Restaurant staff lose much of each shift walking between kitchen and tables. They need a three-tray delivery robot that takes loaded dishes from the pass to a chosen table and returns by itself. Staff load it from either end and choose the table on a screen. Seated guests lift their own dishes off.

It works indoors among chairs, children and people who lean on things, on floors that are mopped daily and sometimes greasy. Drinks will be spilled on it. It finds its place by infrared labels already fixed to the ceiling, so its view upward must stay clear. It must notice people, table edges and a stair ahead of it. Anyone nearby must be able to stop it by hand at once. It recharges overnight, and a fitter must be able to reach the battery and electronics without taking the whole robot apart.

| Need | Target or limit |
|---|---|
| Yearly volume | 2,000 |
| Payload | 10 kg a tray, 30 kg in all |
| Room on every tray | a 300 mm plate, 170 mm clear height |
| Top speed | 1.2 m/s |
| Loaded stop from top speed, dry level floor | 650 mm at most |
| Ramps and floor joints | 5 degrees, 3 mm |
| Aisle in which it can turn round | 700 mm |
| Width, depth, height | 550 x 580 x 1,400 mm at most |
| Mass without dishes | 60 kg at most |
| Running time on one charge | 14 h |
| Hand leaning on the top tray's front edge | 150 N, without tipping |
| Palm on the emergency stop | 150 N, without damage or overturning |
| Sideways shove at 1 m height | 160 N, without damage to the frame |
| Shock on one wheel | 750 N |

---

### Turning round in a 700 mm aisle

The aisle sets the plan before anything else. Two driven wheels steer by their difference in speed, and the robot turns about the middle of their axle. The farthest points are the bumper's corners, arcs of 109 mm about points 134 mm out and 140 mm ahead of the base's centre. With the axle under that centre they sweep a circle of 2 x (194 + 109) = 606 mm. With the axle 165 mm farther back, they would sweep 884 mm and jam in the aisle. So the drive wheels stand at mid-length, 400 mm apart, with a pair of castors ahead and a pair behind.

### Grip with and without dishes

The robot weighs 55 kg empty and 85 kg loaded. Stopping from 1.2 m/s at 1.3 m/s² takes 1.2²/(2 x 1.3) = 0.55 m and a force of 85 x 1.3 = 111 N, all of it through the two tyres.

Six wheels on a rigid chassis would leave the tyres hanging over any hollow. Sprung drive wheels keep contact, but the spring sets their load: tuned for 240 N empty, they would still carry about 240 N with 30 kg of dishes, and the stop would need a friction of 111/240 = 0.46.

I use a rocker on each side instead. The drive wheel sits 70 mm behind the pivot and the front castor touches 82 mm ahead of it, so the tyre takes 82/152 = 54 % of every load on the pivot. The tyres then carry about 355 N loaded, and the stop needs about 0.3. There is no spring. An oil damper calms each rocker, and rubber buffers end its travel at 4 degrees down and 6 up. The foot of a 5 degree ramp uses 3.6.

### Hub motors and what carries them

Starting up a 5 degree ramp fully loaded takes 73 N for the slope, 51 N for 0.6 m/s² and about 17 N of rolling resistance. That is 141 x 0.0825/2 = 5.8 N·m a wheel. A bought 165 mm hub motor gives 8 N·m rated and 15 peak without a gearbox, and 1.2 m/s is 139 rpm of its rated 200.

A 750 N shock acts 40 mm outside the arm's face. It bends the hollow 17 mm shaft to about 80 MPa at its flats, and puts 440 N on the outer 6003 bearing, which stands over 3 kN. The arm sees 750 x 60 mm = 45 N·m of twist, so it is solid 6061 bar, 40 x 35 mm, sawn and milled. A steel carrier 8 mm thick extends it over the castor.

### A steel chassis, heavy and low

The 6 mm bottom plate, the electronics deck and the 5 mm top deck are laser-cut steel, spaced by twelve turned columns. At 2,000 a year, cutting and bending need no large tools, and the weight lies where it steadies the robot. Two columns on each level stand outside the rockers and carry their load straight up to the top deck.

Ballast of 3.2 kg holds the rear down. Two pieces of 60 x 50 mm steel bar hang under the castor bridge, one on each side of the dock contacts, and a piece of 60 x 25 mm bar is screwed to the inside of the rear panel.

The battery sits between the wheels. Its 48 V x 15 Ah = 720 Wh lasts 18 h at an average of 40 W. The case, 140 x 192 x 84 mm, has room for the 39 cells of 5 Ah that this takes, three in parallel.

### Trays held from the sides

A single mast at the back would leave the front open, but 150 N on a tray's front edge would act some 370 mm from it, a moment of 56 N·m, and it would block loading from behind. Two side posts leave both ends open, and each takes 75 N at 190 mm, or 14 N·m.

The top deck is 378 mm wide over the faces that carry the posts. Above the lowest tray the posts step outward by 15 mm, which makes the upper trays 404 mm wide and leaves the lowest at 374. A straight extrusion can't do that, so the posts are die-cast A380 channels with their bosses and ribs cast in. In a 160 N shove each post takes 80 N, which gives about 80 MPa above its foot even if the arch only pins the tops together.

The trays are 3 mm aluminium sheet with folded side lips, on folded steel brackets 300 mm long. Moulded silicone pads grip the dishes and lift out for washing.

### A screen, a clear sky and a stop button

The ceiling camera needs 120 degrees of open view, so nothing may stand above the head. The stop button therefore sits on a pod behind the screen, below the lens, and is pressed mostly downward. At 1.24 m a seated guest may not reach it, so a lower second one must be tried. Its two contacts work separate channels. Either one brakes at once and cuts the drives 1.15 s later, after the 0.92 s stop is over. Loaded on a ramp, the robot then creeps at about 0.2 m/s and needs a holding brake, which isn't in the model yet.

### Seeing ahead

A lidar looks out through a slot round the front of the base, and a stereo camera above it sees table edges and feet. A drop sensor looks down 60 mm ahead of each front castor's contact. On floor that the camera hasn't yet seen, the robot keeps to 0.3 m/s. Braking then takes 0.3²/(2 x 1.3) = 35 mm, which leaves 25 mm for delay.

### Covers and spills

The base shells are moulded ABS, and their walls lean in by 3 degrees, which also serves as draft. Sponge seals close the seam and the posts' openings, a kerb guards the lidar's opening, and plugs shut the exposed screw wells. A ribbon switch lies behind the rubber bumper.

### Cables, assembly and service

Supply and stop wires climb the right post, Ethernet and USB the left, tied at seven heights behind the covers. Both part at plugs in the neck.

The base is built upward from the bottom plate: rockers, lidar, electronics deck, top deck, posts, battery. The shells close it, and arch, head and trays follow. For service the front and rear shells slide out under the top shell with the trays in place, and the battery comes down through the bottom plate on a slack lead. To free the boards, the top shell slides up once the foot covers, low tray and its brackets are off.

### Check against the brief

**Size, mass and aisle:** size and aisle are met, at 490 x 519 x 1,256 mm and a 606 mm turning circle. The mass, an estimated 55 kg of 60, is to be checked on the scales.

**Payload and room:** room is met. The smallest pad has a floor 357 mm wide, and the lowest clear height is 190 mm, under the middle tray's studs. The 10 kg a tray is to be proved by a load test.

**Speed and stop:** speed is met. The stop is met on a dry floor, at 555 mm of 650. On grease with a friction of 0.2 I estimate 830 mm, so greasy areas are marked on the robot's map, and there the controller keeps to 0.9 m/s: 830 x 0.9²/1.2² = 467 mm.

**Ramp and joints:** torque is sufficient. Grip is to be tested: starting uphill needs about 0.41, backing over a 3 mm joint about 0.4, and a full loaded stop downhill nearly 0.5. That stop would also leave only some 30 N on the rear castors, so downhill the controller halves speed and braking, which needs (55 + 73)/355 = 0.36 and is to be tested too. The stop button doesn't pass through the controller and still brakes at 1.3 m/s², so pressed downhill it needs the full grip of nearly 0.5 and leaves the same 30 N, which is also to be tested. On grease, at 0.2, it can't climb the slope ((73 + 17)/355 = 0.25) and may slide down it, so it needs grippier tyres or ramps kept clean. The ballast rests on the rear castors and adds almost nothing to the tyres' grip. The small castors aren't meant for higher sills.

**Running time:** met by calculation, with the pack fully drained: 18 h when new, and 14.4 h when age has left 80 % of its 720 Wh. A 12 Ah pack would weigh about 1 kg less, but would fall from 14.4 h to 11.5. The aged pack's margin is thin, and the 40 W average is to be tested: over 576/14 = 41 W calls for a larger pack. Charging at 2 A takes about 8 h.

**Leaning on the tray:** met on a level floor, but not shown on a ramp. With the hand at the pad's very edge the rear castors of the empty robot keep 146 - 150 x 126/255 = 72 N. Facing down a 5 degree ramp, the slope takes an estimated 26 N off them, and the hand's push along it 150 x sin 5° x 690/255 = 35 N. That leaves about 11 N, which is to be tested after measuring the centre of mass and correcting the ballast. This is why the two upper trays are only 380 mm deep and the rear carries ballast: with 480 mm trays and no ballast, the castors would keep 115 - 150 x 176/255 = 11 N on the level and would lift on the ramp.

**Palm on the stop:** such buttons latch at about 20 N. A palm's 150 N takes 115 N off the empty robot's rear castors and leaves 31. Facing down a 5 degree ramp it leaves about 5, and a harder push lifts them. The robot then pitches up to 4 degrees against the dampers but doesn't go over, since 150 N gives 19 N·m about the front castors and the weight resists with about 86 before that pitch. Strength is to be tested.

**Sideways shove:** met for the posts, at about 80 MPa of A380's yield of 160. Their joints with the arch and the top deck are to be tested. The empty robot itself lifts a pair of castors at an estimated 90 N, and a steady push overturns it at about 542 x 200/1,004 = 108 N, so it stays upright under 160 N only if the shove is short. A steady 160 N would overturn it, and a short shove of 160 N is to be tested. If it may be steady, which the buyer has yet to say, the base needs more width and weight than the brief allows: at 550 mm and 60 kg it would still go over at about 589 x 230/1,004 = 135 N.

**Wheel shock:** shaft (80 of even mild steel's 235 MPa) and bearings hold. The bottom plate, at an estimated 90 MPa, and the rockers' mounts are to be tested.

**People and table edges:** not shown; sensor range and delay must be set against the 555 mm stop.

**Stair ahead:** to be tested. On grease, braking takes 52 mm of the 60, so the speed must drop there. No drop sensor looks backward, so the controller turns the robot round and never reverses it unattended.

The weakest direction is a forward push at the arch, where 146 x 255/942 = 40 N lifts the empty robot's rear castors. Without the ballast it would be 115 x 255/942 = 31 N. I estimate that a steady push of 77 N would still overturn the empty robot, which is to be tested. This stays open: people may lean harder, so front castors farther ahead or more low weight must be worked out. The base's seals against spills are to be tested, and it isn't watertight.

design.py (build123d, millimetres) builds the pieces and their assembly, and ends with product, the parts list, where each made piece names the folder of its shop programs. Its other words: bodies: what moves as one, the first standing still; joins: how the copies of a body hold; joints: a tree, each at 0 in the pose drawn; stops: copies that meet at the end of a range; loops: pins that close a linkage; rolls: how it runs on the floor; order: each copy with the way it comes from, and how far; show: about six seconds of the product at work; along: threaded on before the wire is fixed; carries: the load of its use; yearly: how many are made in a year; spec: the ratings, loads, sizes and flows of such a product; drives: what moves each axis; tools: tool points with their payload; harnesses: wires and cables with their ends, holds and runs, cut to length. Part 1 of 4:

FILE: design.py
"""Three-tray restaurant delivery robot. X is across (the robot's left is +X), -Y is forward, Z is up."""

import functools
import math

from build123d import *


# Base shells
BASE_W, BASE_D, BASE_H = 490, 510, 243
SKIRT_Z = 26
BASE_LEAN = 3
BASE_CORNER, BASE_CORNER_R = (134, 140), 100
BASE_EDGE_R = 25
SHELL_T = 3
SEAM, GAP = 0.3, 1  # between covers on one carrier, and across the chassis
SEAM_Z = 172
KERB_T, KERB_H = 2.2, 3  # round the lidar, against spills
SEAM_SEAL_W, SEAM_SEAL_H, SEAM_SEAL_SQUEEZE = 6, 6, 0.3  # sponge strip inside the top shell's skirt, squeezed by this share
SLOT_Z, SLOT_Y = 147, -190  # floor and back wall of the lidar slot
EYE_W, EYE_H, EYE_Z = 58, 14, 217  # window of the stereo camera
EYE_LAND_Y, PANE_T, PANE_LAP, PANE_FLANGE = -240.5, 4.2, 3, 1.5  # its pane is bonded to a flat land inside
SIDE_WELL, END_WELL = (211, 100), (88, 219)  # screw wells down to the bottom plate
WELL_TOP_D, WELL_FOOT_D, WELL_T = 24, 19, 2
TOP_WELL, TOP_WELL_D = (65, 80), 11.5
PANEL_Z, PANEL_PITCH, PANEL_WINDOW = 120, 44, (84, 36)
GRILLE_SLOT, GRILLE_PITCH, GRILLE_SLOTS = (38, 3.5), 7, 6
BUMPER_OUT, BUMPER_TOP, BUMPER_END_Y, BUMPER_T = 9, 108, -195, 2.8
BUMPER_SCREW_X, BUMPER_SCREW_INSET = (-195, -110, 0, 110, 195), 12
BARB_PITCH, BARBS, BARB_Z, BARB_STEM, BARB_D, BARB_L = 65, 7, 98, 6.5, 7.5, 6  # hold the bumper's top edge
COLLAR_D, COLLAR_L, COLLAR_FLANGE = 6, 2.2, 0.8  # the screws seat on steel, and squeeze the rubber by a fifth

# Posts and arch: the lines are the outer faces of the silver covers, as (x, z, radius)
POST_X, POST_STEP, POST_T, POST_W = 211, 15, 22, 80
POST_FOOT_Z, POST_TOP_Z = 181, 994
COVER_T = 2.5
POST_WEB, POST_FLANGE, POST_END = 4, 3.5, 6.5
POST_LINE = [(POST_X, POST_FOOT_Z, 0), (POST_X, 369, 13), (POST_X + POST_STEP, 395, 35), (POST_X + POST_STEP, 888, 35), (POST_X, 914, 13), (POST_X, POST_TOP_Z, 0)]
FOOT_COVER_Z = 308
FOOT_LINE = [(240.7, 166, 0), (237.3, 230.6, 27), (211.9, 256, 20), (211.9, FOOT_COVER_Z + 2, 0)]
FOOT_OUTLINE = [(50, SEAM_Z + GAP, 10), (76, 234, 10), (POST_W / 2, 258, 15), (POST_W / 2, FOOT_COVER_Z, 0)]  # (y, z, radius)
POST_BOLT_Y, POST_BOLT_Z = 27, (190, 208)
POST_BOSS_Y = 24
FOOT_SCREW_Z, COVER_FIXED_Z, COVER_SLOT_Z, COVER_FLOAT = (260, 296), (550,), (335, 790, 965), 3  # the long cover grows and shrinks in slots
COVER_SCREW_Z = COVER_FIXED_Z + COVER_SLOT_Z
CAP_LINE = [(POST_X, POST_TOP_Z + SEAM, 0), (210.4, 1018, 18), (115, 1073, 4), (82, 998, 34)]
ARCH_UNDERSIDE = [(POST_X + 10, POST_TOP_Z, 0), (184, POST_TOP_Z, 20), (108, 1002, 20), (62, 985, 25)]
ARCH_BOW, ARCH_T = 22, 3
ARCH_SCREW_X, ARCH_PAD = 199, 6
CAP_SCREW_X, CAP_BOSS_D, CAP_BOSS_L = (138, 172), 5.6, 11
TOWER_BORE, TOWER_T, TOWER_DRAFT = 7, 2.5, 2  # hollow towers of the arch reach up to the cap's bosses
NECK_W, NECK_TOP, NECK_FOOT_Z = 132, 1074, 992  # the hood behind the head
NECK_SCREW_X, NECK_SCREW_Y, NECK_BRACKET_W, NECK_BRACKET_T = 30, (-10, 22), 96, 5

# Head: its own Z looks out of the screen, and its own Y is up
HEAD_W, HEAD_H, HEAD_R = 172, 254, 35
HEAD_BACK, BEZEL_H, HEAD_T, BEZEL_T, HEAD_DRAFT = 50, 10, 3, 2.5, 3
HEAD_TILT = 6
HEAD = Location((0, -68, 1129), (90 - HEAD_TILT, 0, 0))
SCREEN_W, SCREEN_H, SCREEN_Y, SCREEN_ROOM = 129, 207, -4, 1
DISPLAY_W, DISPLAY_H, DISPLAY_T = 137, 218, 5
DISPLAY_BRACKET_T = 1.5
HEAD_SCREW, DISPLAY_SCREW = (73, 84), (75, 55)
NECK_BOLT_X, NECK_BOLT_Y, NECK_WINDOW, NECK_WINDOW_Y = 33, (-100, -68), (46, 32), -86
STOP_Y, STOP_OUT, STOP_HOLE = 56, 26, 16.2  # panel hole of a 16 mm stop button
POD, POD_OUT, POD_DRAFT = (64, 76, 16), 48, 8  # the stop button stands on this pod, so a palm presses down between the wheels
SKY_WINDOW_D, SKY_WINDOW_Z = 24, -19
SKY_LENS_D, SKY_LAMPS_H, SKY_LENS_H, LENS_SLEEVE_D = 10, 28.5, 35, 13
HEAD_FRAME_T, HEAD_FRAME_SLIDE, SKY_SHELF_Y = 3, 7, 96
DISPLAY_BOARD, DISPLAY_BOARD_Y = (100, 72), -2

# Trays
TRAY_Z = (299, 507, 738)
TRAY_T, TRAY_LIP, TRAY_R = 3, 14, 26
TRAY, LOW_TRAY = (404, 380), (404 - 2 * POST_STEP, 426)  # the upper trays are short, so that a hand on their edge doesn't lift the rear castors
TRAY_STUD_IN, TRAY_STUD_Y = 18, 70
PAD_T, PAD_RIM = 2.5, 4
PAD_PEG_D, PAD_PEG_L, PAD_PEG_IN = 8, 5, 50
BRACKET_T, BRACKET_L, BRACKET_H, BRACKET_W, BRACKET_SCREW = 2, 300, 28, 32, 18
DISHES = [(0, -15, TRAY_Z[1]), (34, 0, TRAY_Z[2])]

# Chassis
PLATE_T, MID_DECK_T, TOP_DECK_T, SHEET_T, THIN_T = 6, 4, 5, 3, 2
PLATE_TOP = SKIRT_Z + PLATE_T
COLUMN, COLUMN_L, COLUMN_AF, COLUMN_STUD, COLUMN_TAP = (95, 92), 95, 14, 15, 15
OUTER_COLUMN_X, COLUMN_EAR = 174, 9  # two more stand outside the rockers, and take their load straight to the top deck
COLUMN_FACE_D, COLUMN_CHAMFER, COLUMN_RELIEF = 13.6, 1.4, (4.6, 2)
MID_DECK_Z = PLATE_TOP + COLUMN_L
MID_DECK_TOP = MID_DECK_Z + MID_DECK_T
TOP_DECK_Z = MID_DECK_TOP + COLUMN_L
TOP_DECK_TOP = TOP_DECK_Z + TOP_DECK_T
TOP_DECK_X, TOP_DECK_Y = POST_X - POST_T, 116
TRUNK_Z = 199  # where the cables enter the posts
POST_SEAL_T, POST_SEAL_W, POST_SEAL_L, POST_SEAL_SQUEEZE = 4, 11, 17, 1.6
GUARD_X, GUARD_Y, GUARD_H = 173, (-78, 22), 48  # the electronics deck's flanges, between the tyres and the boards
BRIDGE_W, BRIDGE_L, BRIDGE_FOOT_L, BRIDGE_SCREW = 76, 350, 136, (55, 53)
BALLAST_BLOCK, BALLAST_BLOCK_X, BALLAST_BLOCK_SCREWS = (44, 60, 50), 62, [(0, -18), (0, 18)]  # under the castor bridge, between the dock's opening and the castors
BALLAST_BAR, BALLAST_BAR_Z, BALLAST_BAR_SCREWS = (96, 60, 25), 72, [(-30, 0), (30, 0)]  # on the rear panel, under its switch and socket
BATTERY, BATTERY_PAD_T, LID_SCREW, CRADLE_SCREW = (140, 192, 84), 4, (84, 50), (84, 30)
BATTERY_PAD = (120, 110, 5)
LID_X, LID_H = BATTERY[0] / 2 + 1 + THIN_T, BATTERY[2] - PLATE_T + 0.7 * BATTERY_PAD_T
DOCK_PITCH, DOCK_STUD_Y, DOCK_SCREW_X, DOCK_BLOCK_T = 56, 10, 64, 4
PANEL_Y = 238
SPEAKER_Y, SPEAKER_Z = 204, 127
CHAIN_AT = (108, 20)

# Drive and suspension
TRACK, TYRE_D, TYRE_W, HUB_D = 400, 165, 46, 126
AXLE_Z = TYRE_D / 2
SHAFT_D, SHAFT_FLATS, SHAFT_IN, SHAFT_BORE = 17, 14, 80, 9
HUB_BEARING_D, HUB_BEARING_W, HUB_BEARING_Z = 35, 10, (-22, 7)  # 6003
STATOR_D, STATOR_W, STATOR_SLOTS, MAGNET_RING_D = 105, 26, 27, 117
HUB_SCREWS, HUB_SCREW_R = 6, 60
# Each arm is a rocker with the drive wheel behind its pivot and a front castor ahead, so the tyres take their share of every load.
ARM_X, ARM_W, ARM_H, ARM_DROOP, ARM_BUMP = 140, 40, 35, -4, 6
ARM_END, ARM_NOSE_W, ARM_CHAMFER = 12, 39, 0.5
EYE_WIDTH, FORK_W, FORK_DEPTH, FORK_R = 24, 24.4, 26, 5.5
PIVOT_Y, CLEVIS_H, CLEVIS_W, CLEVIS_T, PIN_D, BUSH_D = -70, 30, 50, 4, 10, 12
PIN_HOLE = 10.05
PIVOT_Z = PLATE_TOP + CLEVIS_H
CLEVIS_SCREW_X, CLEVIS_SCREW_Y, CLEVIS_CHAMFER = 10, (-12, 12), 0.5
DOWEL_D, DOWEL_L, DOWEL_HOLE, DOWEL_Y = 3, 10, 3.1, (-17, 17)  # m6, tight in H7 holes of the plates
ARM_SEAT = AXLE_Z - SHAFT_FLATS / 2
CLAMP, CLAMP_GAP, CLAMP_SCREW, CLAMP_TAP, CLAMP_DRILL = (ARM_W, 46, 26), 0.3, (13, 15), 14, 17
DAMPER_Y, DAMPER_L, DAMPER_STROKE = 55, 135, 50  # the buffers touch 12 or more short of each end
DAMPER_TOP = TOP_DECK_Z - CLEVIS_H
DAMPER_FOOT = DAMPER_TOP - DAMPER_L
CASTOR, FRONT_CASTOR_Y, CASTOR_HOLE_R = (ARM_X, 165), -172, 57
CASTOR_D, CASTOR_W, CASTOR_H, CASTOR_TRAIL = 63, 22, 85, 20
CASTOR_PLATE, CASTOR_PLATE_T, CASTOR_PITCH, CASTOR_RACE, CASTOR_RACE_H, CASTOR_HUB = 60, 2.5, 46, 40, 8, 26
BRIDGE_TOP = CASTOR_H + SHEET_T
ARM_RISE, ARM_SEAT_L = CASTOR_H - ARM_SEAT, CLAMP[1] + 2  # the bar's top above the motor shaft's seat
CARRIER_W, CARRIER_NECK, CARRIER_T, CARRIER_SCREW_X, CARRIER_SCREW_Y = 66, 46, 8, 11, (-100, -46)
ARM_NOSE, ARM_TAIL, ARM_SHOULDER = CARRIER_SCREW_Y[0] - ARM_END, DAMPER_Y + ARM_END, PIVOT_Y + ARM_END

# Electrics
BOARD_T, STANDOFF_L = 1.6, 10
BOARD_Z = MID_DECK_Z + STANDOFF_L
POWER_BOARD, POWER_BOARD_AT = (160, 90), (0, 142)
POWER_BOARD_HOLES = [(x, y) for x in (-75, 0, 75) for y in (-40, 40)]
INPUT_BOARD, INPUT_BOARD_AT = (60, 66), (-129, -47)
INPUT_BOARD_HOLES = [(x, y) for x in (-25.5, 25.5) for y in (-28.5, 28.5)]
BRAKE_BOARD, BRAKE_BOARD_AT = (44, 80), [(92, 28), (-92, 28)]
BRAKE_BOARD_HOLES = [(x, y) for x in (-17.5, 17.5) for y in (-35.5, 35.5)]
HEAD_NETS = ["+12V_HEAD", "GND", "FEED_A", "FEED_B", "STOP_A", "STOP_B"]
LINK_NETS = ["+5V", "GND", "VOLTS", "CHARGER", "SENSE_A", "ENABLE", "PRECHARGE", "SOFT_SENSE", "DRIVE_SENSE", "SENSE_B", "TEST_A", "TEST_B"]
BUS_NETS, SERIAL_NETS, STOP_NETS = ["CANL", "CANH", "GND"], ["GND", "TX", "RX"], ["STOP_A", "GND", "GND", "STOP_B"]
PHASE_NETS, DRIVEN_NETS, COIL_NETS = ["U", "V", "W"], ["U_DRIVE", "V", "W_DRIVE"], ["+12V_COIL", "COIL"]
DROP_NETS = ["+5V", "GND", "FLOOR_LEFT", "+5V", "GND", "FLOOR_RIGHT"]
COMPUTER, COMPUTER_Y, COMPUTER_SCREW = (140, 96, 42), -108, (78, 36)
DRIVER, DRIVER_Y, DRIVER_SCREW = (110, 90, 30), 35, (62, 25)
RESISTOR, RESISTOR_AT, RESISTOR_PITCH = (30, 56, 14), (134, -64), 68
UNIT_FOOT_T = 3
LIDAR_Y, LIDAR_Z, LIDAR_W, LIDAR_H, LIDAR_PITCH = -205, 91, 60, 88, 44
LIDAR_PLATE, LIDAR_PLATE_Y, LIDAR_PLATE_SCREW = (84, 100), -185, (56, 35)
ROOF_WALL_X, ROOF_WALL_Y, ROOF_SCREW, ROOF_HOLE = 165, -166, (25, -146), 53
STEREO, STEREO_LENS, STEREO_PITCH, STEREO_ARM_Y = (70, 22, 18), 2, 24, (-78, -96)
STEREO_TILT = 7  # upward: it sees the floor from 255 ahead of the bumper, a foot from 165 and a table's edge from 395
DROP_SENSOR, DROP_SENSOR_Y, DROP_SENSOR_PITCH, DROP_SENSOR_EAR = (24, 12, 12), -212, 34, 1.5  # 60 ahead of where the castor touches
MOTOR_GROMMET, BATTERY_GROMMET, GROMMET_D = (82, -42), (98, 135), 20

# Holes and fasteners
CLEAR = {3: 3.4, 4: 4.5, 5: 5.5, 6: 6.6}
PITCH = {3: 0.5, 4: 0.7, 5: 0.8, 6: 1, 8: 1.25, 16: 1}
CAP_HEAD = {3: (5.5, 2.5), 4: (7, 3), 5: (8.5, 4), 6: (10, 5)}  # ISO 4762: head, key
BUTTON_HEAD = {3: (5.7, 1.65, 2), 4: (7.6, 2.2, 2.5), 5: (9.5, 2.75, 3), 6: (10.5, 3.3, 4)}  # ISO 7380: head, height, key
PAN_HEAD = {2.2: (4.2, 1.8), 2.9: (5.5, 2.4), 4.2: (8, 3.5)}
NUT = {4: (7, 3.2, 5), 6: (10, 5.2, 7), 8: (13, 6.8, 9.2)}  # across flats, plain height, height with nylon insert
CLINCH = {3: (4.2, 6.3, 1.5), 6: (8.7, 11, 4)}  # hole, body, height
STANDOFF_D = 4.2

UP = (Align.CENTER, Align.CENTER, Align.MIN)
DOWN = (Align.CENTER, Align.CENTER, Align.MAX)
SIDES = (1, -1)


def slope(degrees):
    return math.tan(math.radians(degrees))


def four(x, y):
    return [(sx * x, sy * y) for sy in (-1, 1) for sx in SIDES]


def both_sides(half):
    """A row of (x, y, radius), continued by its mirror image."""
    return half + [(-x, y, r) for x, y, r in reversed(half)]


def outline(corners, plane=Plane.XY):
    """A polygon through (x, y, radius), each corner rounded by its radius."""
    with BuildSketch(plane) as sketch:
        turn = sum(a[0] * b[1] - a[1] * b[0] for a, b in zip(corners, corners[1:] + corners[:1]))
        Polygon(*[c[:2] for c in corners[:: 1 if turn > 0 else -1]], align=None)
        for x, y, radius in corners:
            if radius > 0:
                fillet(sketch.vertices().sort_by_distance((x, y, 0))[0], radius)
    return sketch.sketch


def beside(line, distance):
    """The line of (x, y, radius) moved to its left, with concentric corners."""
    heading = [math.atan2(b[1] - a[1], b[0] - a[0]) for a, b in zip(line, line[1:])]
    moved = []
    for (x, y, radius), before, after in zip(line, heading[:1] + heading, heading + heading[-1:]):
        turn = math.remainder(after - before, math.tau)
        reach, way = distance / math.cos(turn / 2), before + turn / 2
        moved.append((x - reach * math.sin(way), y + reach * math.cos(way), radius and radius - distance * math.copysign(1, turn)))
    return moved


def band(line, near, far, plane):
    """The strip between two distances to the left of a line."""
    return outline(beside(line, near) + beside(line, far)[::-1], plane)


def folded(points, thickness, plane):
    """Section of sheet that lies to the left of the points; the inside radius of each bend is one thickness."""
    turns = [(b[0] - a[0]) * (c[1] - b[1]) - (b[1] - a[1]) * (c[0] - b[0]) for a, b, c in zip(points, points[1:], points[2:])]
    radii = [0, *[thickness * (2 if turn > 0 else 1) for turn in turns], 0]
    return band([(*p, r) for p, r in zip(points, radii)], 0, thickness, plane)


def facing(point, way, across=None):
    """A place at the point, with its Z along the way."""
    return Plane(origin=point, x_dir=across, z_dir=way).location


def peg(root_d, length, draft=0.6, mode=Mode.ADD):
    """A drafted boss or cored hole, from the current places along their Z."""
    Cone(root_d / 2, root_d / 2 - length * slope(draft), length, align=UP, mode=mode)


def pilot(depth, screw=2.9):
    """A cored hole for a tapping screw."""
    peg(round(0.835 * screw, 2), depth, 0.55, Mode.SUBTRACT)


def rib(plane, root, height, length, draft=1):
    """A drafted rib that stands along the plane's Y and runs along its Z, both ways."""
    tip = root / 2 - height * slope(draft)
    extrude(outline(both_sides([(root / 2, 0, 0), (tip, height, 0)]), plane), amount=length / 2, both=True)


def head_point(x, y, z):
    return tuple((HEAD * Pos(x, y, z)).position)


# Base shells


def flank_radius(half, corner, other):
    """Radius of the shallow arc that joins two corner arcs of the base."""
    rise = half - corner
    return (rise**2 + other**2 - BASE_CORNER_R**2) / (2 * (rise - BASE_CORNER_R))


SIDE_R = flank_radius(BASE_W / 2, *BASE_CORNER)
END_R = flank_radius(BASE_D / 2, *BASE_CORNER[::-1])


def lean(z):
    return (z - SKIRT_Z) * slope(BASE_LEAN)


def base_plan(inset, z):
    """The base from above: eight tangent arcs."""
    corner, radius = Vector(BASE_CORNER), BASE_CORNER_R - inset
    side = corner + (corner - Vector(BASE_W / 2 - SIDE_R, 0)).normalized() * radius
    end = corner + (corner - Vector(0, BASE_D / 2 - END_R)).normalized() * radius
    with BuildSketch(Plane.XY.offset(z)) as plan:
        with BuildLine():
            for s in SIDES:
                ThreePointArc((s * side.X, -side.Y), (s * (BASE_W / 2 - inset), 0), (s * side.X, side.Y))
                ThreePointArc((-end.X, s * end.Y), (0, s * (BASE_D / 2 - inset)), (end.X, s * end.Y))
            for sx, sy in four(1, 1):
                ThreePointArc(*[(sx * p.X, sy * p.Y) for p in (side, corner + Vector(1, 1).normalized() * radius, end)])
        make_face()
    return plan.sketch


def base_front_y(x, inset):
    """Y of the base's front outline at x."""
    if abs(x) < BASE_CORNER[0] * (END_R - inset) / (END_R - BASE_CORNER_R):
        return END_R - BASE_D / 2 - math.sqrt((END_R - inset) ** 2 - x**2)
    return -BASE_CORNER[1] - math.sqrt((BASE_CORNER_R - inset) ** 2 - (abs(x) - BASE_CORNER[0]) ** 2)


BUMPER_SCREWS = [(x, round(base_front_y(x, BUMPER_SCREW_INSET))) for x in BUMPER_SCREW_X]
BARB_X = [(k - (BARBS - 1) / 2) * BARB_PITCH for k in range(BARBS)]
SHELL_SCREWS = four(*SIDE_WELL) + four(*END_WELL)
FRONT_CASTORS, REAR_CASTORS = ([(s * CASTOR[0], y) for s in SIDES] for y in (FRONT_CASTOR_Y, CASTOR[1]))


@functools.cache
def base_body(inset, low, high, edge=0):
    with BuildPart() as body:
        loft([base_plan(inset + lean(z), z) for z in (low, high)], ruled=True)
        if edge:
            fillet(body.edges().group_by(Axis.Z)[-1], edge)
    return body.part


def post_notches():
    with BuildPart() as notches:
        with BuildSketch(Plane.XY.offset(SEAM_Z - 2)):
            with Locations(*[(s * (TOP_DECK_X + 50 - GAP), 0) for s in SIDES]):
                Rectangle(100, POST_W + 2 * GAP)
        extrude(amount=BASE_H - SEAM_Z + 10, taper=-0.7)
    return notches.part


def eye_window():
    with BuildPart() as window:
        with BuildSketch(Plane.XZ.offset(BASE_D / 2 - 23)):
            with Locations((0, EYE_Z)):
                SlotOverall(EYE_W, EYE_H)
        extrude(amount=80, taper=-1)
    return window.part


EYE = Location((0, EYE_LAND_Y, EYE_Z), (90 - STEREO_TILT, 0, 0))


def eye_slice(grow, back, front, draft):
    """The window's outline, grown all round, between two distances ahead of the land."""
    with BuildPart() as layer:
        with BuildSketch(Plane.XZ.offset(back - 2 - EYE_LAND_Y)):
            with Locations((0, EYE_Z)):
                SlotOverall(EYE_W + 2 * grow, EYE_H + 2 * grow)
        extrude(amount=front - back + 4, taper=draft)
        split(bisect_by=Plane(EYE).offset(back))
        split(bisect_by=Plane(EYE).offset(front), keep=Keep.BOTTOM)
    return layer.part


def make_camera_pane():
    """Clear, with the black camera behind it. It fills the window flush, so spills run over it, and its flange is sealed all round."""
    with BuildPart() as pane:
        add(eye_slice(PANE_LAP, -PANE_FLANGE, 0, -2))
        add(eye_slice(-1.4, -PANE_FLANGE, 0, 2), mode=Mode.SUBTRACT)
        add(eye_slice(0.05, 0, PANE_T, 0.6))
    return pane.part


def make_top_shell():
    ceiling = BASE_H - SHELL_T
    with BuildPart() as land:
        extrude(outline(both_sides([(EYE_W / 2 + 5, -EYE_H - 8, 0), (EYE_W / 2 + 8, EYE_H, 0)]), Plane(EYE)), amount=2 * SHELL_T)
        add(base_body(SHELL_T / 2, SEAM_Z, BASE_H - SHELL_T / 2, BASE_EDGE_R - SHELL_T / 2), mode=Mode.INTERSECT)
    with BuildPart() as shell:
        add(base_body(0, SEAM_Z + GAP, BASE_H, BASE_EDGE_R))
        add(base_body(SHELL_T, SEAM_Z - 1, ceiling, BASE_EDGE_R - SHELL_T), mode=Mode.SUBTRACT)
        add(land.part)
        for at in (-130, -35, 35, 130):  # ribs under the top
            rib(Plane((at, 0, ceiling + 0.5), (1, 0, 0), (0, 1, 0)), 1.8, 6, 380)
            rib(Plane((0, at, ceiling + 0.5), (0, -1, 0), (1, 0, 0)), 1.8, 6, 350)
        with Locations(*[facing((x, y, BASE_H), (0, 0, -1)) for x, y in four(*TOP_WELL)]):
            peg(16, BASE_H - TOP_DECK_TOP, 2)
            peg(TOP_WELL_D, BASE_H - TOP_DECK_TOP - SHELL_T, 2, Mode.SUBTRACT)
            Cylinder(CLEAR[4] / 2, 40, mode=Mode.SUBTRACT)
        add(post_notches(), mode=Mode.SUBTRACT)
        add(eye_window(), mode=Mode.SUBTRACT)
    return shell.part


def post_seal_corners():
    """(x, y, radius), from the post's inner face."""
    flank, outer = POST_W / 2 - 0.7 - POST_SEAL_SQUEEZE, POST_W / 2 + POST_SEAL_W
    half = [(POST_SEAL_SQUEEZE, flank, 0.5), (POST_SEAL_L, flank, 1), (POST_SEAL_L, outer, 3), (-POST_SEAL_W, outer, 3)]
    return half + [(x, -y, radius) for x, y, radius in reversed(half)]


def make_post_seal():
    """Closed-cell sponge under the top shell, which shuts the gap round a post and leads spills out over the wheel"""
    with BuildPart() as seal:
        extrude(outline(post_seal_corners()), amount=POST_SEAL_T)
    return seal.part


def make_seam_seal():
    """Stuck inside the skirt. It presses on the lower shells and the slot's roof, and lets the shells slide out"""
    low = SEAM_Z - SEAM_SEAL_SQUEEZE * SEAM_SEAL_H
    with BuildPart() as seal:
        add(base_body(SHELL_T, low, low + SEAM_SEAL_H))
        add(base_body(SHELL_T + SEAM_SEAL_W, low, low + SEAM_SEAL_H), mode=Mode.SUBTRACT)
        split(bisect_by=Plane.XZ.offset(POST_W / 2 + 2 * GAP))
    return seal.part


def lidar_slot(grow):
    """The room of the lidar slot, grown into its floor and back wall."""
    floor, back = SLOT_Z - grow, SLOT_Y + grow
    with BuildPart() as slot:
        section = outline([(-BASE_D, floor, 0), (back, floor, 2 + grow), (back + 60 * slope(3), floor + 60, 0), (-BASE_D, floor + 60, 0)], Plane.YZ)
        extrude(section, amount=BASE_W, both=True)
    return slot.part


def lidar_notch():
    with BuildPart() as notch:
        with BuildSketch(Plane.XY.offset(SLOT_Z - SHELL_T - 1)):
            with Locations((0, LIDAR_Y + 20)):
                RectangleRounded(LIDAR_W + 4, LIDAR_W + 44, 8)
        extrude(amount=40, taper=-2)
    return notch.part


def shell_wells(end):
    """(x, y, top) of the four wells of the front (-1) or rear (1) shell."""
    return [(x, y, SLOT_Z if y < SLOT_Y else SEAM_Z) for x, y in SHELL_SCREWS if y * end > 0]


def well_body(x, y, top, inset):
    with BuildPart() as well:
        with Locations((x, y, PLATE_TOP + inset)):
            Cone(WELL_FOOT_D / 2 - inset, WELL_TOP_D / 2 - inset, top - PLATE_TOP - inset, align=UP)
    return well.part


def side_shell(end):
    """Half of the base's wall, with a top flange from which the screw wells hang."""
    with BuildPart() as room:
        add(base_body(SHELL_T, SKIRT_Z - 1, SEAM_Z - SHELL_T))
        add(lidar_slot(SHELL_T), mode=Mode.SUBTRACT)
    with BuildPart() as shell:
        add(base_body(0, SKIRT_Z, SEAM_Z))
        add(lidar_slot(0), mode=Mode.SUBTRACT)
        add(room.part, mode=Mode.SUBTRACT)
        with BuildSketch(Plane.XY.offset(SEAM_Z)):
            with Locations((0, 12)):
                RectangleRounded(392, 384, 40)
            RectangleRounded(TRACK + TYRE_W + 8, TYRE_D - 15, 10)
        extrude(amount=-SHELL_T - 1, mode=Mode.SUBTRACT)
        split(bisect_by=Plane((0, end * SEAM / 2, 0), z_dir=(0, end, 0)))
        for x, y, top in shell_wells(end):
            add(well_body(x, y, top, 0))
            add(well_body(x, y, top, WELL_T), mode=Mode.SUBTRACT)
            with Locations((x, y, PLATE_TOP)):
                peg(8.4, 12)
                Cylinder(1.7, 12, align=UP, mode=Mode.SUBTRACT)  # pilot for a 4.2 screw
    return shell.part


def lead_notch():
    """Lets the bumper switch's lead in"""
    with BuildPart() as notch:
        extrude(outline(both_sides([(6, SKIRT_Z - 2, 0), (5, SKIRT_Z + 26, 4)]), Plane.XZ.offset(BASE_D / 2 - 8)), amount=10)
    return notch.part


def barb_holes():
    with BuildPart() as holes:
        for x in BARB_X:
            with Locations(facing((x, barb_root(x) + 1, BARB_Z), (0, -1, 0))):
                Cylinder(BARB_STEM / 2 + 0.1, 100, align=UP)
    return holes.part


def barb_root(x):
    """Y at which a barb's rim meets the inside of the front shell."""
    return base_front_y(abs(x) + BARB_D / 2, SHELL_T + lean(BARB_Z + BARB_D / 2))


def make_front_shell():
    with BuildPart() as kerb:
        with BuildSketch(Plane.XY.offset(SLOT_Z)):
            with Locations((0, LIDAR_Y + 20)):
                RectangleRounded(LIDAR_W + 4 + 2 * KERB_T, LIDAR_W + 44 + 2 * KERB_T, 8 + KERB_T)
        extrude(amount=KERB_H, taper=2)
        add(lidar_slot(1), mode=Mode.INTERSECT)
    with BuildPart() as shell:
        add(side_shell(-1))
        add(kerb.part)
        add(lidar_notch(), mode=Mode.SUBTRACT)
        add(lead_notch(), mode=Mode.SUBTRACT)
        add(barb_holes(), mode=Mode.SUBTRACT)
    return shell.part


def rear_openings():
    """The window of the rear panel and the loudspeaker slots"""
    with BuildPart() as openings:
        with BuildSketch(Plane.XZ.offset(-PANEL_Y - 3)):
            with Locations((0, PANEL_Z)):
                RectangleRounded(*PANEL_WINDOW, 10)
        extrude(amount=-40)
        with BuildSketch(Plane.XZ.offset(-SPEAKER_Y - 18)):
            with Locations(*[(s * CASTOR[0], SPEAKER_Z) for s in SIDES]), GridLocations(0, GRILLE_PITCH, 1, GRILLE_SLOTS):
                SlotOverall(*GRILLE_SLOT)
        extrude(amount=-59)
    return openings.part


def make_rear_shell():
    with BuildPart() as shell:
        add(side_shell(1))
        add(rear_openings(), mode=Mode.SUBTRACT)
    return shell.part


def bumper_body(inset):
    low = SKIRT_Z - BUMPER_T + inset
    with BuildPart() as body:
        extrude(base_plan(inset - BUMPER_OUT, low), amount=BUMPER_TOP - inset - low)
        fillet(body.edges().group_by(Axis.Z)[-1], 16 - inset)
        fillet(body.edges().group_by(Axis.Z)[0], 10 - inset)
        split(bisect_by=Plane.XZ.offset(inset - BUMPER_END_Y))
    return body.part


def bumper_holes():
    with BuildPart() as holes:
        with Locations(*[(x, y, SKIRT_Z) for x, y in BUMPER_SCREWS]):
            Cylinder(COLLAR_D / 2 + 0.2, 10, align=DOWN)
    return holes.part


def make_bumper():
    """A hollow rubber strip; its lower lip is screwed under the bottom plate, and barbed pegs button its top edge to the shell."""
    with BuildPart() as barbs:
        with Locations(*[facing((x, barb_root(x), BARB_Z), (0, 1, 0)) for x in BARB_X]):
            Cylinder(BARB_STEM / 2, 30, align=DOWN)
            peg(BARB_D, BARB_L, 20)
        add(bumper_body(BUMPER_T / 2), mode=Mode.INTERSECT)
    with BuildPart() as bumper:
        add(bumper_body(0))
        add(bumper_body(BUMPER_T), mode=Mode.SUBTRACT)
        add(base_body(0, SKIRT_Z, SEAM_Z), mode=Mode.SUBTRACT)
        extrude(base_plan(BUMPER_SCREW_INSET + 7, SKIRT_Z), amount=5, both=True, mode=Mode.SUBTRACT)
        with Locations(*[(x, y, SKIRT_Z) for x, y in FRONT_CASTORS]):
            Cylinder(CASTOR_HOLE_R, 10, mode=Mode.SUBTRACT)
        add(bumper_holes(), mode=Mode.SUBTRACT)
        add(barbs.part)
    return bumper.part


# Posts and arch


def post_face_x(z):
    """X of the inner face of a post."""
    return TOP_DECK_X + POST_STEP * (POST_LINE[2][1] < z < POST_LINE[3][1])


def post_line(low, high):
    return [(POST_X, low, 0), *POST_LINE[1:-1], (POST_X, high, 0)]


def post_wedge(inset, draft, low, high):
    """The drafted flanks and ends of a post, which narrow toward its web."""
    rim = POST_X + POST_STEP - COVER_T
    with BuildPart() as wedge:
        for x in (TOP_DECK_X - 10, rim + 30):
            with BuildSketch(Plane.YZ.offset(x)):
                with Locations((0, (low + high) / 2)):
                    Rectangle(POST_W - 2 * inset + 2 * (x - rim) * slope(draft), high - low + 2 * (x - TOP_DECK_X) * slope(draft))
        loft(ruled=True)
    return wedge.part


def post_flare(past):
    """The foot of the post's flanks, which follows the foot cover."""
    flare = beside(FOOT_LINE, COVER_T + 1 - past)
    return outline([*flare[:2], (*flare[2][:2], 0), (POST_X - 10, flare[2][1], 0), (POST_X - 10, flare[0][1], 0)], Plane.XZ)


def post_body(web, past, inset, draft, low, high):
    """The post from `web` behind its inner face to `past` beyond its rim."""
    with BuildPart() as body:
        extrude(band(post_line(low - 10, high + 10), COVER_T - past, POST_T - web, Plane.XZ), amount=POST_W, both=True)
        extrude(post_flare(past), amount=POST_W, both=True)
        add(post_wedge(inset, draft, low, high), mode=Mode.INTERSECT)
    return body.part


def post_places(heights, depth=0):
    """Pairs of places on the post's web, with Z toward the cover."""
    return [facing((post_face_x(z) + depth, s * POST_BOSS_Y, z), (1, 0, 0)) for z in heights for s in SIDES]


BRACKET_SCREW_Z = [z - TRAY_T - BRACKET_SCREW for z in TRAY_Z]
POST_RIB_Z = (430, 590, 660, 850)
POST_PAD, POST_BOSS, POST_SINK = 6.5, 10, 2.6


def post_cable_ways():
    """Notches in the foot of the web and in the top wall"""
    with BuildPart() as ways:
        for x, z, size in ((TOP_DECK_X, TRUNK_Z - 10, (35, 56)), (TOP_DECK_X + POST_WEB, POST_TOP_Z, (26, 30))):
            with BuildSketch(Plane.YZ.offset(x)):
                with Locations((0, z)):
                    RectangleRounded(*size, 6)
            extrude(amount=POST_T, taper=-3)
    return ways.part


def post_top_pins():
    with BuildPart() as pins:
        with Locations(*[facing((ARCH_SCREW_X, s * POST_BOSS_Y, POST_TOP_Z), (0, 0, -1)) for s in SIDES]):
            peg(2.9, POST_END - 2, 2)
    return pins.part


def cover_slots(width, depth, draft, mode):
    for place in post_places(COVER_SLOT_Z):
        with BuildSketch(Plane(place.position, (0, 0, 1), (1, 0, 0))) as slot:
            SlotCenterToCenter(COVER_FLOAT, width)
        extrude(slot.sketch, amount=depth, taper=draft, mode=mode)


def post_casting():
    """A channel that is open toward its cover, as cast."""
    with BuildPart() as room:
        add(post_body(POST_WEB, 2, POST_FLANGE, 2.5, POST_FOOT_Z - 3, POST_TOP_Z - POST_END))
        web = room.faces().filter_by(lambda f: f.normal_at().X < -0.5)
        fillet([edge for face in web for edge in face.edges() if abs(edge.center().Y) > POST_BOSS_Y], 1)
    with BuildPart() as post:
        add(post_body(0, 0, 0, 1.5, POST_FOOT_Z, POST_TOP_Z + 1))
        split(bisect_by=Plane.XY.offset(POST_TOP_Z), keep=Keep.BOTTOM)
        add([room.part, post_top_pins()], mode=Mode.SUBTRACT)
        for z in POST_RIB_Z:
            rib(Plane((post_face_x(z) + POST_WEB - 1, 0, z), (0, 0, 1), (0, 1, 0)), 3.4, 5, POST_W - 6, 4)
        with Locations(*post_places(BRACKET_SCREW_Z)):
            peg(11.5, POST_BOSS, 3)
            peg(3.2, POST_BOSS, -2, Mode.SUBTRACT)
        for d, depth, draft, mode in ((12.5, POST_PAD, 4, Mode.ADD), (6.8, POST_SINK, 5, Mode.SUBTRACT)):
            with Locations(*post_places(FOOT_SCREW_Z + COVER_FIXED_Z)):
                peg(d, depth, draft, mode)
            cover_slots(d, depth, draft, mode)
        add(post_cable_ways(), mode=Mode.SUBTRACT)
    return post.part


def make_post():
    with BuildPart() as post:
        add(post_casting())
        with Locations(*post_places(BRACKET_SCREW_Z)):
            Cylinder(2.5, POST_BOSS, align=UP, mode=Mode.SUBTRACT)  # M5
        with Locations(*post_places(FOOT_SCREW_Z + COVER_FIXED_Z)):
            Cylinder(CLEAR[3] / 2, POST_PAD, align=UP, mode=Mode.SUBTRACT)
        cover_slots(CLEAR[3], POST_PAD, 0, Mode.SUBTRACT)
        with Locations(*[facing((TOP_DECK_X, s * POST_BOLT_Y, z), (1, 0, 0)) for z in POST_BOLT_Z for s in SIDES]):
            Cylinder(CLEAR[6] / 2, POST_WEB, align=UP, mode=Mode.SUBTRACT)
        with Locations(*[(ARCH_SCREW_X, s * POST_BOSS_Y, POST_TOP_Z) for s in SIDES]):
            Cylinder(2, POST_END + 1, align=DOWN, mode=Mode.SUBTRACT)  # M4
    return post.part


def cover_bosses(heights, reach):
    """Bosses for 2.9 screws, from the post's pads to the cover."""
    with Locations(*post_places(heights, POST_PAD)):
        peg(5.8, reach, -0.6)
        pilot(POST_T - COVER_T - POST_PAD)


def make_post_cover():
    with BuildPart() as cover:
        extrude(band(post_line(FOOT_COVER_Z + GAP, POST_TOP_Z - GAP), 0, COVER_T, Plane.XZ), amount=POST_W / 2, both=True)
        cover_bosses(COVER_SCREW_Z, POST_T - POST_PAD - 1)
    return cover.part


def foot_sweep(corners):
    """A section swept along the curve of the base's flank."""
    centre = Axis((BASE_W / 2 - SIDE_R, 0, 0), (0, 0, 1))
    with BuildPart() as skin:
        revolve(outline(corners, Plane.XZ).rotate(centre, -10), centre, 20)
    return skin.part


def make_foot_cover():
    with BuildPart() as cover:
        add(foot_sweep(FOOT_LINE + beside(FOOT_LINE, COVER_T)[::-1]))
        extrude(outline(both_sides(FOOT_OUTLINE), Plane.YZ), amount=BASE_W, mode=Mode.INTERSECT)
        cover_bosses(FOOT_SCREW_Z, POST_T - POST_PAD + 0.4)
    return cover.part


def arch_body(inset, draft):
    """The arch from above: straight behind, bowed in front, and wider toward the top."""
    with BuildPart() as body:
        for z in (POST_TOP_Z - 20, POST_TOP_Z + 100):
            x, y = POST_X + 4, POST_W / 2 - 0.4 - inset + (z - POST_TOP_Z) * slope(draft)
            with BuildSketch(Plane.XY.offset(z)):
                with BuildLine():
                    Polyline((-x, -y), (-x, y), (x, y), (x, -y))
                    ThreePointArc((x, -y), (0, -y - ARCH_BOW), (-x, -y))
                make_face()
        loft(ruled=True)
    return body.part


def under_cap(depth):
    """All that lies more than the depth under the cap's outer face."""
    line = beside(both_sides(CAP_LINE), depth)
    low = POST_TOP_Z - 80
    with BuildPart() as under:
        extrude(outline([*line, (line[-1][0] - 2, low, 0), (line[0][0] + 2, low, 0)], Plane.XZ), amount=2 * POST_W, both=True)
    return under.part


def over_floor(height):
    """All that lies more than the height above the arch's underside."""
    line = beside(both_sides(ARCH_UNDERSIDE), -height)
    with BuildPart() as over:
        extrude(outline([*line, (line[-1][0], NECK_TOP + 10, 0), (line[0][0], NECK_TOP + 10, 0)], Plane.XZ), amount=2 * POST_W, both=True)
    return over.part


def arch_room(wall):
    end = POST_X - COVER_T - wall - 0.8
    with BuildPart() as room:
        add(arch_body(wall + 0.5, 1.5))
        add(over_floor(wall), mode=Mode.INTERSECT)
        extrude(outline(both_sides([(end - 0.5, POST_TOP_Z - 20, 0), (end + 2.5, POST_TOP_Z + 100, 0)]), Plane.XZ), amount=POST_W, both=True, mode=Mode.INTERSECT)
        floor = room.faces().filter_by(lambda f: f.normal_at().Z < -0.5)
        walls = room.faces().filter_by(lambda f: abs(f.normal_at().Z) < 0.1)
        fillet([e for e in room.edges() if sum(e in f.edges() for f in walls) + any(e in f.edges() for f in floor) == 2], 1)
    return room.part


NECK_SCREWS = [(s * NECK_SCREW_X, y) for y in NECK_SCREW_Y for s in SIDES]


def cap_ceiling(x):
    """Height of the cap's inner face over a shoulder."""
    (x0, z0, _), (x1, z1, _) = beside(CAP_LINE, COVER_T)[1:3]
    return z0 + (x - x0) * (z1 - z0) / (x1 - x0)


CAP_SCREWS = [(x, y, round(cap_ceiling(at) - CAP_BOSS_L - ARCH_T, 1)) for at in CAP_SCREW_X for x, y in four(at, POST_BOSS_Y)]  # with the height of the head's seat


def arch_towers(wall, roof):
    """The wells of the cap's screws, grown by a wall and a roof"""
    with BuildPart() as towers:
        for x, y, seat in CAP_SCREWS:
            with Locations(facing((x, y, seat + roof), (0, 0, -1))):
                peg(TOWER_BORE + 2 * wall, seat + roof - POST_TOP_Z + 1, -TOWER_DRAFT)
    return towers.part


def arch_casting():
    """A trough that is open toward its cap, as cast."""
    with BuildPart() as arch:
        add(arch_body(0, 1))
        add(under_cap(COVER_T), mode=Mode.INTERSECT)
        add(over_floor(0), mode=Mode.INTERSECT)
        add(arch_room(ARCH_T), mode=Mode.SUBTRACT)
        with Locations(*[facing((x, y, NECK_FOOT_Z), (0, 0, -1)) for x, y in NECK_SCREWS]):
            peg(8, 6, -4)
        with Locations(*[(x, y, POST_TOP_Z) for x, y in four(ARCH_SCREW_X, POST_BOSS_Y)]):
            peg(16, ARCH_PAD, 4)
            peg(3.5, ARCH_PAD, -2, Mode.SUBTRACT)
        towers, trough = arch_towers(TOWER_T, ARCH_T) & over_floor(ARCH_T / 2), arch.part
        add(towers)
        fillet(new_edges(trough, *towers.solids(), combined=arch.part), 1)
        add(arch_towers(0, 0), mode=Mode.SUBTRACT)
        with BuildSketch(Plane.XY.offset(POST_TOP_Z)):  # cable ways
            with Locations(*[(s * (ARCH_SCREW_X - 2), 0) for s in SIDES]):
                RectangleRounded(14, 26, 3)
        extrude(amount=ARCH_T + 0.5, taper=-3, mode=Mode.SUBTRACT)
    return arch.part


def make_arch():
    with BuildPart() as arch:
        add(arch_casting())
        with Locations(*[(x, y, NECK_FOOT_Z) for x, y in NECK_SCREWS]):
            Cylinder(2, 10, align=DOWN, mode=Mode.SUBTRACT)  # M4
        with Locations(*CAP_SCREWS):
            Cylinder(CLEAR[3] / 2, ARCH_T, align=UP, mode=Mode.SUBTRACT)
        with Locations(*[(x, y, POST_TOP_Z) for x, y in four(ARCH_SCREW_X, POST_BOSS_Y)]):
            Cylinder(CLEAR[4] / 2, ARCH_PAD, align=UP, mode=Mode.SUBTRACT)
    return arch.part


def neck_body(inset, gap):
    """The hood behind the head; it ends a gap short of the head's back"""
    with BuildPart() as neck:
        for z, half, back in ((NECK_FOOT_Z, NECK_W / 2, POST_W / 2 - 4), (NECK_TOP - inset, NECK_W / 2 - 10, 12)):
            corners = both_sides([(half - inset, -POST_W, 0), (half - inset, back - inset, 18 - inset)])
            add(outline(corners, Plane.XY.offset(z)))
        loft(ruled=True)
        fillet(neck.edges().group_by(Axis.Z)[-1].filter_by(lambda e: e.center().Y > 1 - POST_W), 8 - inset)
        split(bisect_by=Plane(HEAD).offset(-HEAD_BACK - gap), keep=Keep.BOTTOM)
    return neck.part


def make_arch_cap():
    """Its bosses are short, with a wall of 1.6, and are cored up to the skin, so that they leave no sink marks."""
    with BuildPart() as bosses:
        with Locations(*[(x, y, z + ARCH_T) for x, y, z in CAP_SCREWS]):
            peg(CAP_BOSS_D, 2 * CAP_BOSS_L, -0.55)
        add(under_cap(1), mode=Mode.INTERSECT)
    with BuildPart() as cap:
        extrude(band(both_sides(CAP_LINE), 0, COVER_T, Plane.XZ), amount=POST_W, both=True)
        add(arch_body(0, 1), mode=Mode.INTERSECT)
        add(neck_body(0, GAP) - under_cap(1))
        add(neck_body(COVER_T, -GAP), mode=Mode.SUBTRACT)
        add(bosses.part)
        with Locations(*[(x, y, z + ARCH_T) for x, y, z in CAP_SCREWS]):
            pilot(CAP_BOSS_L)
    return cap.part


# Head


def head_body(inset):
    with BuildPart() as body:
        with BuildSketch():
            RectangleRounded(HEAD_W - 2 * inset, HEAD_H - 2 * inset, HEAD_R - inset)
        extrude(amount=inset - HEAD_BACK, taper=HEAD_DRAFT)
        fillet(body.edges().group_by(Axis.Z)[0], 14 - inset)
    return body.part


NECK_BOLTS = [(s * NECK_BOLT_X, y) for y in NECK_BOLT_Y for s in SIDES]
HEAD_WELL_Z = -4  # where the bezel's bosses meet the shell's wells
SKY_WINDOW = facing((0, HEAD_H / 2 + SKY_WINDOW_Z * slope(HEAD_DRAFT), SKY_WINDOW_Z), (0, 1, -slope(HEAD_DRAFT)))


def head_wells(inset):
    with BuildPart() as wells:
        with Locations(*[facing((x, y, HEAD_WELL_Z - inset), (0, 0, -1)) for x, y in four(*HEAD_SCREW)]):
            peg(11 - 2 * inset, HEAD_BACK, -1)
    return wells.part


def stop_pod(inset):
    """Hollow toward the head; the stop button's contacts hang in it"""
    with BuildPart() as pod:
        with BuildSketch(Plane.XY.offset(inset - HEAD_BACK)):
            with Locations((0, STOP_Y)):
                wall = inset * (1 - slope(POD_DRAFT))
                RectangleRounded(POD[0] - 2 * wall, POD[1] - 2 * wall, POD[2] - wall)
        extrude(amount=-POD_OUT, taper=POD_DRAFT)
        fillet(pod.edges().group_by(Axis.Z)[0], 8 - inset)
    return pod.part


STOP_SEAT = facing((0, STOP_Y + POD[1] / 2 - STOP_OUT * slope(POD_DRAFT), -HEAD_BACK - STOP_OUT), (0, 1, -slope(POD_DRAFT)), (0, -slope(POD_DRAFT), -1))


def head_moulding():
    with BuildPart() as shell:
        add([head_body(0), stop_pod(0)])
        add(stop_pod(HEAD_T), mode=Mode.SUBTRACT)
        add(head_body(HEAD_T) - head_wells(0), mode=Mode.SUBTRACT)
        add(head_wells(2), mode=Mode.SUBTRACT)
        with BuildSketch(Plane.XY.offset(-HEAD_BACK)):
            with Locations(*four(*HEAD_SCREW)):
                Circle(CLEAR[3] / 2)
            with Locations(*NECK_BOLTS):
                Circle(CLEAR[4] / 2)
            with Locations((0, NECK_WINDOW_Y)):
                RectangleRounded(NECK_WINDOW[0] - 2, NECK_WINDOW[1] - 2, 7)
        extrude(amount=HEAD_BACK, mode=Mode.SUBTRACT)
    return shell.part


def make_head_shell():
    with BuildPart() as shell:
        add(head_moulding())
        with Locations(SKY_WINDOW):
            Cylinder(SKY_WINDOW_D / 2, 4 * HEAD_T, mode=Mode.SUBTRACT)
        with Locations(STOP_SEAT):
            Cylinder(STOP_HOLE / 2, 4 * HEAD_T, mode=Mode.SUBTRACT)
    return shell.part


def bezel_body(inset):
    with BuildPart() as body:
        with BuildSketch():
            RectangleRounded(HEAD_W - 2 * inset, HEAD_H - 2 * inset, HEAD_R - inset)
        extrude(amount=BEZEL_H - inset, taper=HEAD_DRAFT)
        fillet(body.edges().group_by(Axis.Z)[-1], 4 - inset)
    return body.part


def make_bezel():
    ceiling = BEZEL_H - BEZEL_T
    with BuildPart() as bezel:
        add(bezel_body(0))
        add(bezel_body(BEZEL_T), mode=Mode.SUBTRACT)
        with BuildSketch():
            with Locations((0, SCREEN_Y)):
                RectangleRounded(SCREEN_W + 2 * SCREEN_ROOM, SCREEN_H + 2 * SCREEN_ROOM, 2)
        extrude(amount=BEZEL_H, mode=Mode.SUBTRACT)
        for at, z, screw in ((HEAD_SCREW, HEAD_WELL_Z, 2.9), (DISPLAY_SCREW, DISPLAY_BRACKET_T, 2.2)):
            with Locations(*[(x, y, z) for x, y in four(*at)]):
                peg(screw + 2.9, ceiling - z + 0.5, -0.6)
                pilot(ceiling - z, screw)
    return bezel.part


def make_sky_window():
    """Infrared-clear ring over the ceiling camera's lamps; the lens looks out through its middle"""
    with BuildPart() as window:
        peg(SKY_WINDOW_D + 4, 1.2, 2)
        with Locations(facing((0, 0, 0), (0, 0, -1))):
            peg(SKY_WINDOW_D - 0.1, 1.5, 1)
        Hole(LENS_SLEEVE_D / 2)
    return window.part


# Trays


def tray_studs(width):
    return four(width / 2 - TRAY_STUD_IN, TRAY_STUD_Y)


def pad_pegs(width, depth):
    return four(width / 2 - PAD_PEG_IN, depth / 2 - PAD_PEG_IN)

def tray_sheet(width, depth):
    """Folded sheet with its top face at z = 0 and a lip at each side."""
    x, top = width / 2, TRAY_LIP - TRAY_T
    with BuildPart() as tray:
        extrude(folded([(-x, top), (-x, -TRAY_T), (x, -TRAY_T), (x, top)], TRAY_T, Plane.XZ), amount=depth / 2 - TRAY_R - 2, both=True)
        fillet(tray.edges().filter_by(Axis.X).group_by(Axis.Z)[-1], 6)
        with BuildSketch():
            RectangleRounded(width - 4 * TRAY_T, depth, TRAY_R)
        extrude(amount=-TRAY_T)
        with Locations(*tray_studs(width)):
            Hole(2)  # M4 clinch studs
        with Locations(*pad_pegs(width, depth)):
            Hole(PAD_PEG_D / 2 + 0.25)
    return tray.part


def make_tray():
    return tray_sheet(*TRAY)


def make_low_tray():
    return tray_sheet(*LOW_TRAY)


def pad_body(size, inset, height):
    with BuildPart() as body:
        with BuildSketch(Plane.XY.offset(inset)):
            RectangleRounded(size[0] - 4 * TRAY_T - 2 * inset, size[1] - 2 - 2 * inset, TRAY_R - inset)
        extrude(amount=height - inset, taper=-12)
    return body.part


def locating_pegs(size):
    with Locations(*[facing((x, y, 0), (0, 0, -1)) for x, y in pad_pegs(*size)]):
        peg(PAD_PEG_D, PAD_PEG_L, 2)


def flat_pad(size):
    with BuildPart() as pad:
        add(pad_body(size, 0, PAD_RIM))
        add(pad_body(size, PAD_T, 2 * PAD_T), mode=Mode.SUBTRACT)
        locating_pegs(size)
    return pad.part


def make_low_pad():
    return flat_pad(LOW_TRAY)


def make_middle_pad():
    return flat_pad(TRAY)


def make_top_pad():
    """A deep rim that laps over the tray's lips."""
    lip = TRAY_LIP - TRAY_T + 0.2
    with BuildPart() as pad:
        add(pad_body(TRAY, 0, lip))
        with BuildSketch(Plane.XY.offset(lip)):
            RectangleRounded(TRAY[0] + 2, TRAY[1] + 12, TRAY_R + 7)
        extrude(amount=PAD_T)
        add(pad_body(TRAY, PAD_T, 2 * lip), mode=Mode.SUBTRACT)
        locating_pegs(TRAY)
    return pad.part


def make_tray_bracket():
    """An angle with its back at x = 0 on the post and its top at z = 0 under the tray."""
    with BuildPart() as bracket:
        extrude(folded([(0, -BRACKET_H), (0, 0), (-BRACKET_W, 0)], BRACKET_T, Plane.XZ), amount=BRACKET_L / 2, both=True)
        wing = both_sides([(BRACKET_L / 2, 1, 0), (BRACKET_L / 2, -12, 4), (POST_W / 2 + 5, -BRACKET_H, 20)])
        extrude(outline(wing, Plane.YZ), amount=BRACKET_W, both=True, mode=Mode.INTERSECT)
        fillet(bracket.edges().filter_by(Axis.Z).group_by(Axis.X)[0], 8)
        with BuildSketch(), Locations(*[(-BRACKET_T - TRAY_STUD_IN, s * TRAY_STUD_Y) for s in SIDES]):
            SlotOverall(8, 5)  # takes up the scatter of the posts' spacing
        extrude(amount=-BRACKET_T, mode=Mode.SUBTRACT)
        with Locations(*[facing((0, s * POST_BOSS_Y, -BRACKET_SCREW), (1, 0, 0)) for s in SIDES]):
            Hole(CLEAR[5] / 2)
    return bracket.part


def make_dinner_plate():
    with BuildPart() as plate:
        revolve(band([(0, 0, 0), (88, 0, 20), (106, 10, 6), (120, 10, 20), (150, 18, 0)], 0, 4, Plane.XZ), Axis.Z)
    return plate.part


def make_dish_cover():
    with BuildPart() as cover:
        revolve(band([(114, 0, 0), (114, 5, 4), (110, 9, 3), (100, 62, 12), (14, 62, 0)], 0, 2, Plane.XZ), Axis.Z)
    return cover.part


# Chassis

BRIDGE_SCREWS = [(x, CASTOR[1] + y) for x, y in four(*BRIDGE_SCREW)]
LIDAR_PLATE_SCREWS = [(x, LIDAR_PLATE_Y + y) for x, y in four(*LIDAR_PLATE_SCREW)]
ROOF_SCREWS = [(s * ROOF_SCREW[0], ROOF_SCREW[1]) for s in SIDES]
COLUMNS = four(*COLUMN) + [(s * OUTER_COLUMN_X, -COLUMN[1]) for s in SIDES]
CLEVIS_HOLES = [(s * CLEVIS_SCREW_X, y) for y in CLEVIS_SCREW_Y for s in SIDES]
PIVOT_SCREWS = [(s * ARM_X + x, PIVOT_Y + y) for s in SIDES for x, y in CLEVIS_HOLES]
DAMPER_SCREWS = [(s * ARM_X + x, DAMPER_Y + y) for s in SIDES for x, y in CLEVIS_HOLES]
PIVOT_DOWELS = [(s * ARM_X, PIVOT_Y + y) for s in SIDES for y in DOWEL_Y]
DAMPER_DOWELS = [(s * ARM_X, DAMPER_Y + y) for s in SIDES for y in DOWEL_Y]
DOCK_SCREWS = [(s * DOCK_SCREW_X, CASTOR[1]) for s in SIDES]
CASTOR_HOLES = four(CASTOR_PITCH / 2, CASTOR_PITCH / 2)
COMPUTER_SCREWS = [(x, COMPUTER_Y + y) for x, y in four(*COMPUTER_SCREW)]
DRIVER_SCREWS = [(x, DRIVER_Y + y) for x, y in four(*DRIVER_SCREW)]
UNIT_SCREWS = COMPUTER_SCREWS + DRIVER_SCREWS + [(RESISTOR_AT[0], RESISTOR_AT[1] + s * RESISTOR_PITCH / 2) for s in SIDES]
BOARDS = [(POWER_BOARD_AT, POWER_BOARD_HOLES), (INPUT_BOARD_AT, INPUT_BOARD_HOLES), *[(at, BRAKE_BOARD_HOLES) for at in BRAKE_BOARD_AT]]
STANDOFFS = [(at[0] + x, at[1] + y) for at, holes in BOARDS for x, y in holes]
DECK_GROMMETS = [*[(s * MOTOR_GROMMET[0], MOTOR_GROMMET[1]) for s in SIDES], BATTERY_GROMMET]


def circles(d, places):
    with Locations(*places):
        Circle(d / 2, mode=Mode.SUBTRACT)


def wheel_opening(s):
    """Room for the tyre."""
    tyre, end = TRACK / 2 - 28, (TYRE_D - 7) / 2
    corners = [(BASE_W / 2, -end, 0), (tyre, -end, 8), (tyre, end, 8), (BASE_W / 2, end, 0)]
    return outline([(s * x, y, radius) for x, y, radius in corners])


def make_bottom_plate():
    with BuildPart() as plate:
        with BuildSketch():
            add(base_plan(SHELL_T + 1, 0))
            for s in SIDES:
                add(wheel_opening(s), mode=Mode.SUBTRACT)
            with Locations((0, CASTOR[1])):
                RectangleRounded(DOCK_PITCH + 24, 2 * DOCK_STUD_Y + 20, 6, mode=Mode.SUBTRACT)
            RectangleRounded(BATTERY[0] + 3, BATTERY[1] + 2 * THIN_T + 4, 3, mode=Mode.SUBTRACT)  # the battery goes in from below
            circles(2 * CASTOR_HOLE_R, FRONT_CASTORS + REAR_CASTORS)
            circles(12, [(s * ARM_X + x, y) for s in SIDES for x, y in four(*CLAMP_SCREW)])  # for the key of the shaft clamps
            circles(CLEAR[6], COLUMNS)
            circles(5.5, SHELL_SCREWS)
            circles(6, [(s * ARM_X, 0) for s in SIDES])  # M6
            circles(5, BRIDGE_SCREWS + LIDAR_PLATE_SCREWS + PIVOT_SCREWS)  # M5
            circles(4, four(*LID_SCREW) + four(*CRADLE_SCREW) + DOCK_SCREWS + BUMPER_SCREWS + [CHAIN_AT])  # M4
            circles(DOWEL_D, PIVOT_DOWELS)
        extrude(amount=PLATE_T)
    return plate.part


def make_castor_bridge():
    """A hat section whose ends reach over the rear castors' openings; its feet are at z = 0."""
    high, web, foot = CASTOR_H - PLATE_TOP, BRIDGE_W / 2 - SHEET_T, BRIDGE_SCREW[1] + 10
    with BuildPart() as bridge:
        extrude(folded([(-foot, 0), (-web, 0), (-web, high), (web, high), (web, 0), (foot, 0)], SHEET_T, Plane.YZ), amount=BRIDGE_L / 2, both=True)
        side = both_sides([(BRIDGE_FOOT_L / 2, -1, 0), (BRIDGE_FOOT_L / 2, 12, 6), (BRIDGE_FOOT_L / 2 + 22, high - 18, 12), (BRIDGE_L / 2, high - 18, 5), (BRIDGE_L / 2, high + 5, 0)])
        extrude(outline(side, Plane.XZ), amount=foot, both=True, mode=Mode.INTERSECT)
        fillet(bridge.edges().filter_by(Axis.Z).filter_by(lambda e: abs(e.center().Y) > foot - 1), 5)
        with BuildSketch():
            RectangleRounded(DOCK_PITCH + 24, 46, 4)
            with Locations(*four(*BRIDGE_SCREW)):
                Circle(3)
            with Locations(*[(s * BALLAST_BLOCK_X, 0) for s in SIDES]), Locations(*BALLAST_BLOCK_SCREWS):
                Circle(CLEAR[6] / 2)
            with Locations(*[(s * CASTOR[0], 0) for s in SIDES]), Locations(*CASTOR_HOLES):
                Circle(CLEAR[6] / 2)
        extrude(amount=high + SHEET_T, mode=Mode.SUBTRACT)
    return bridge.part
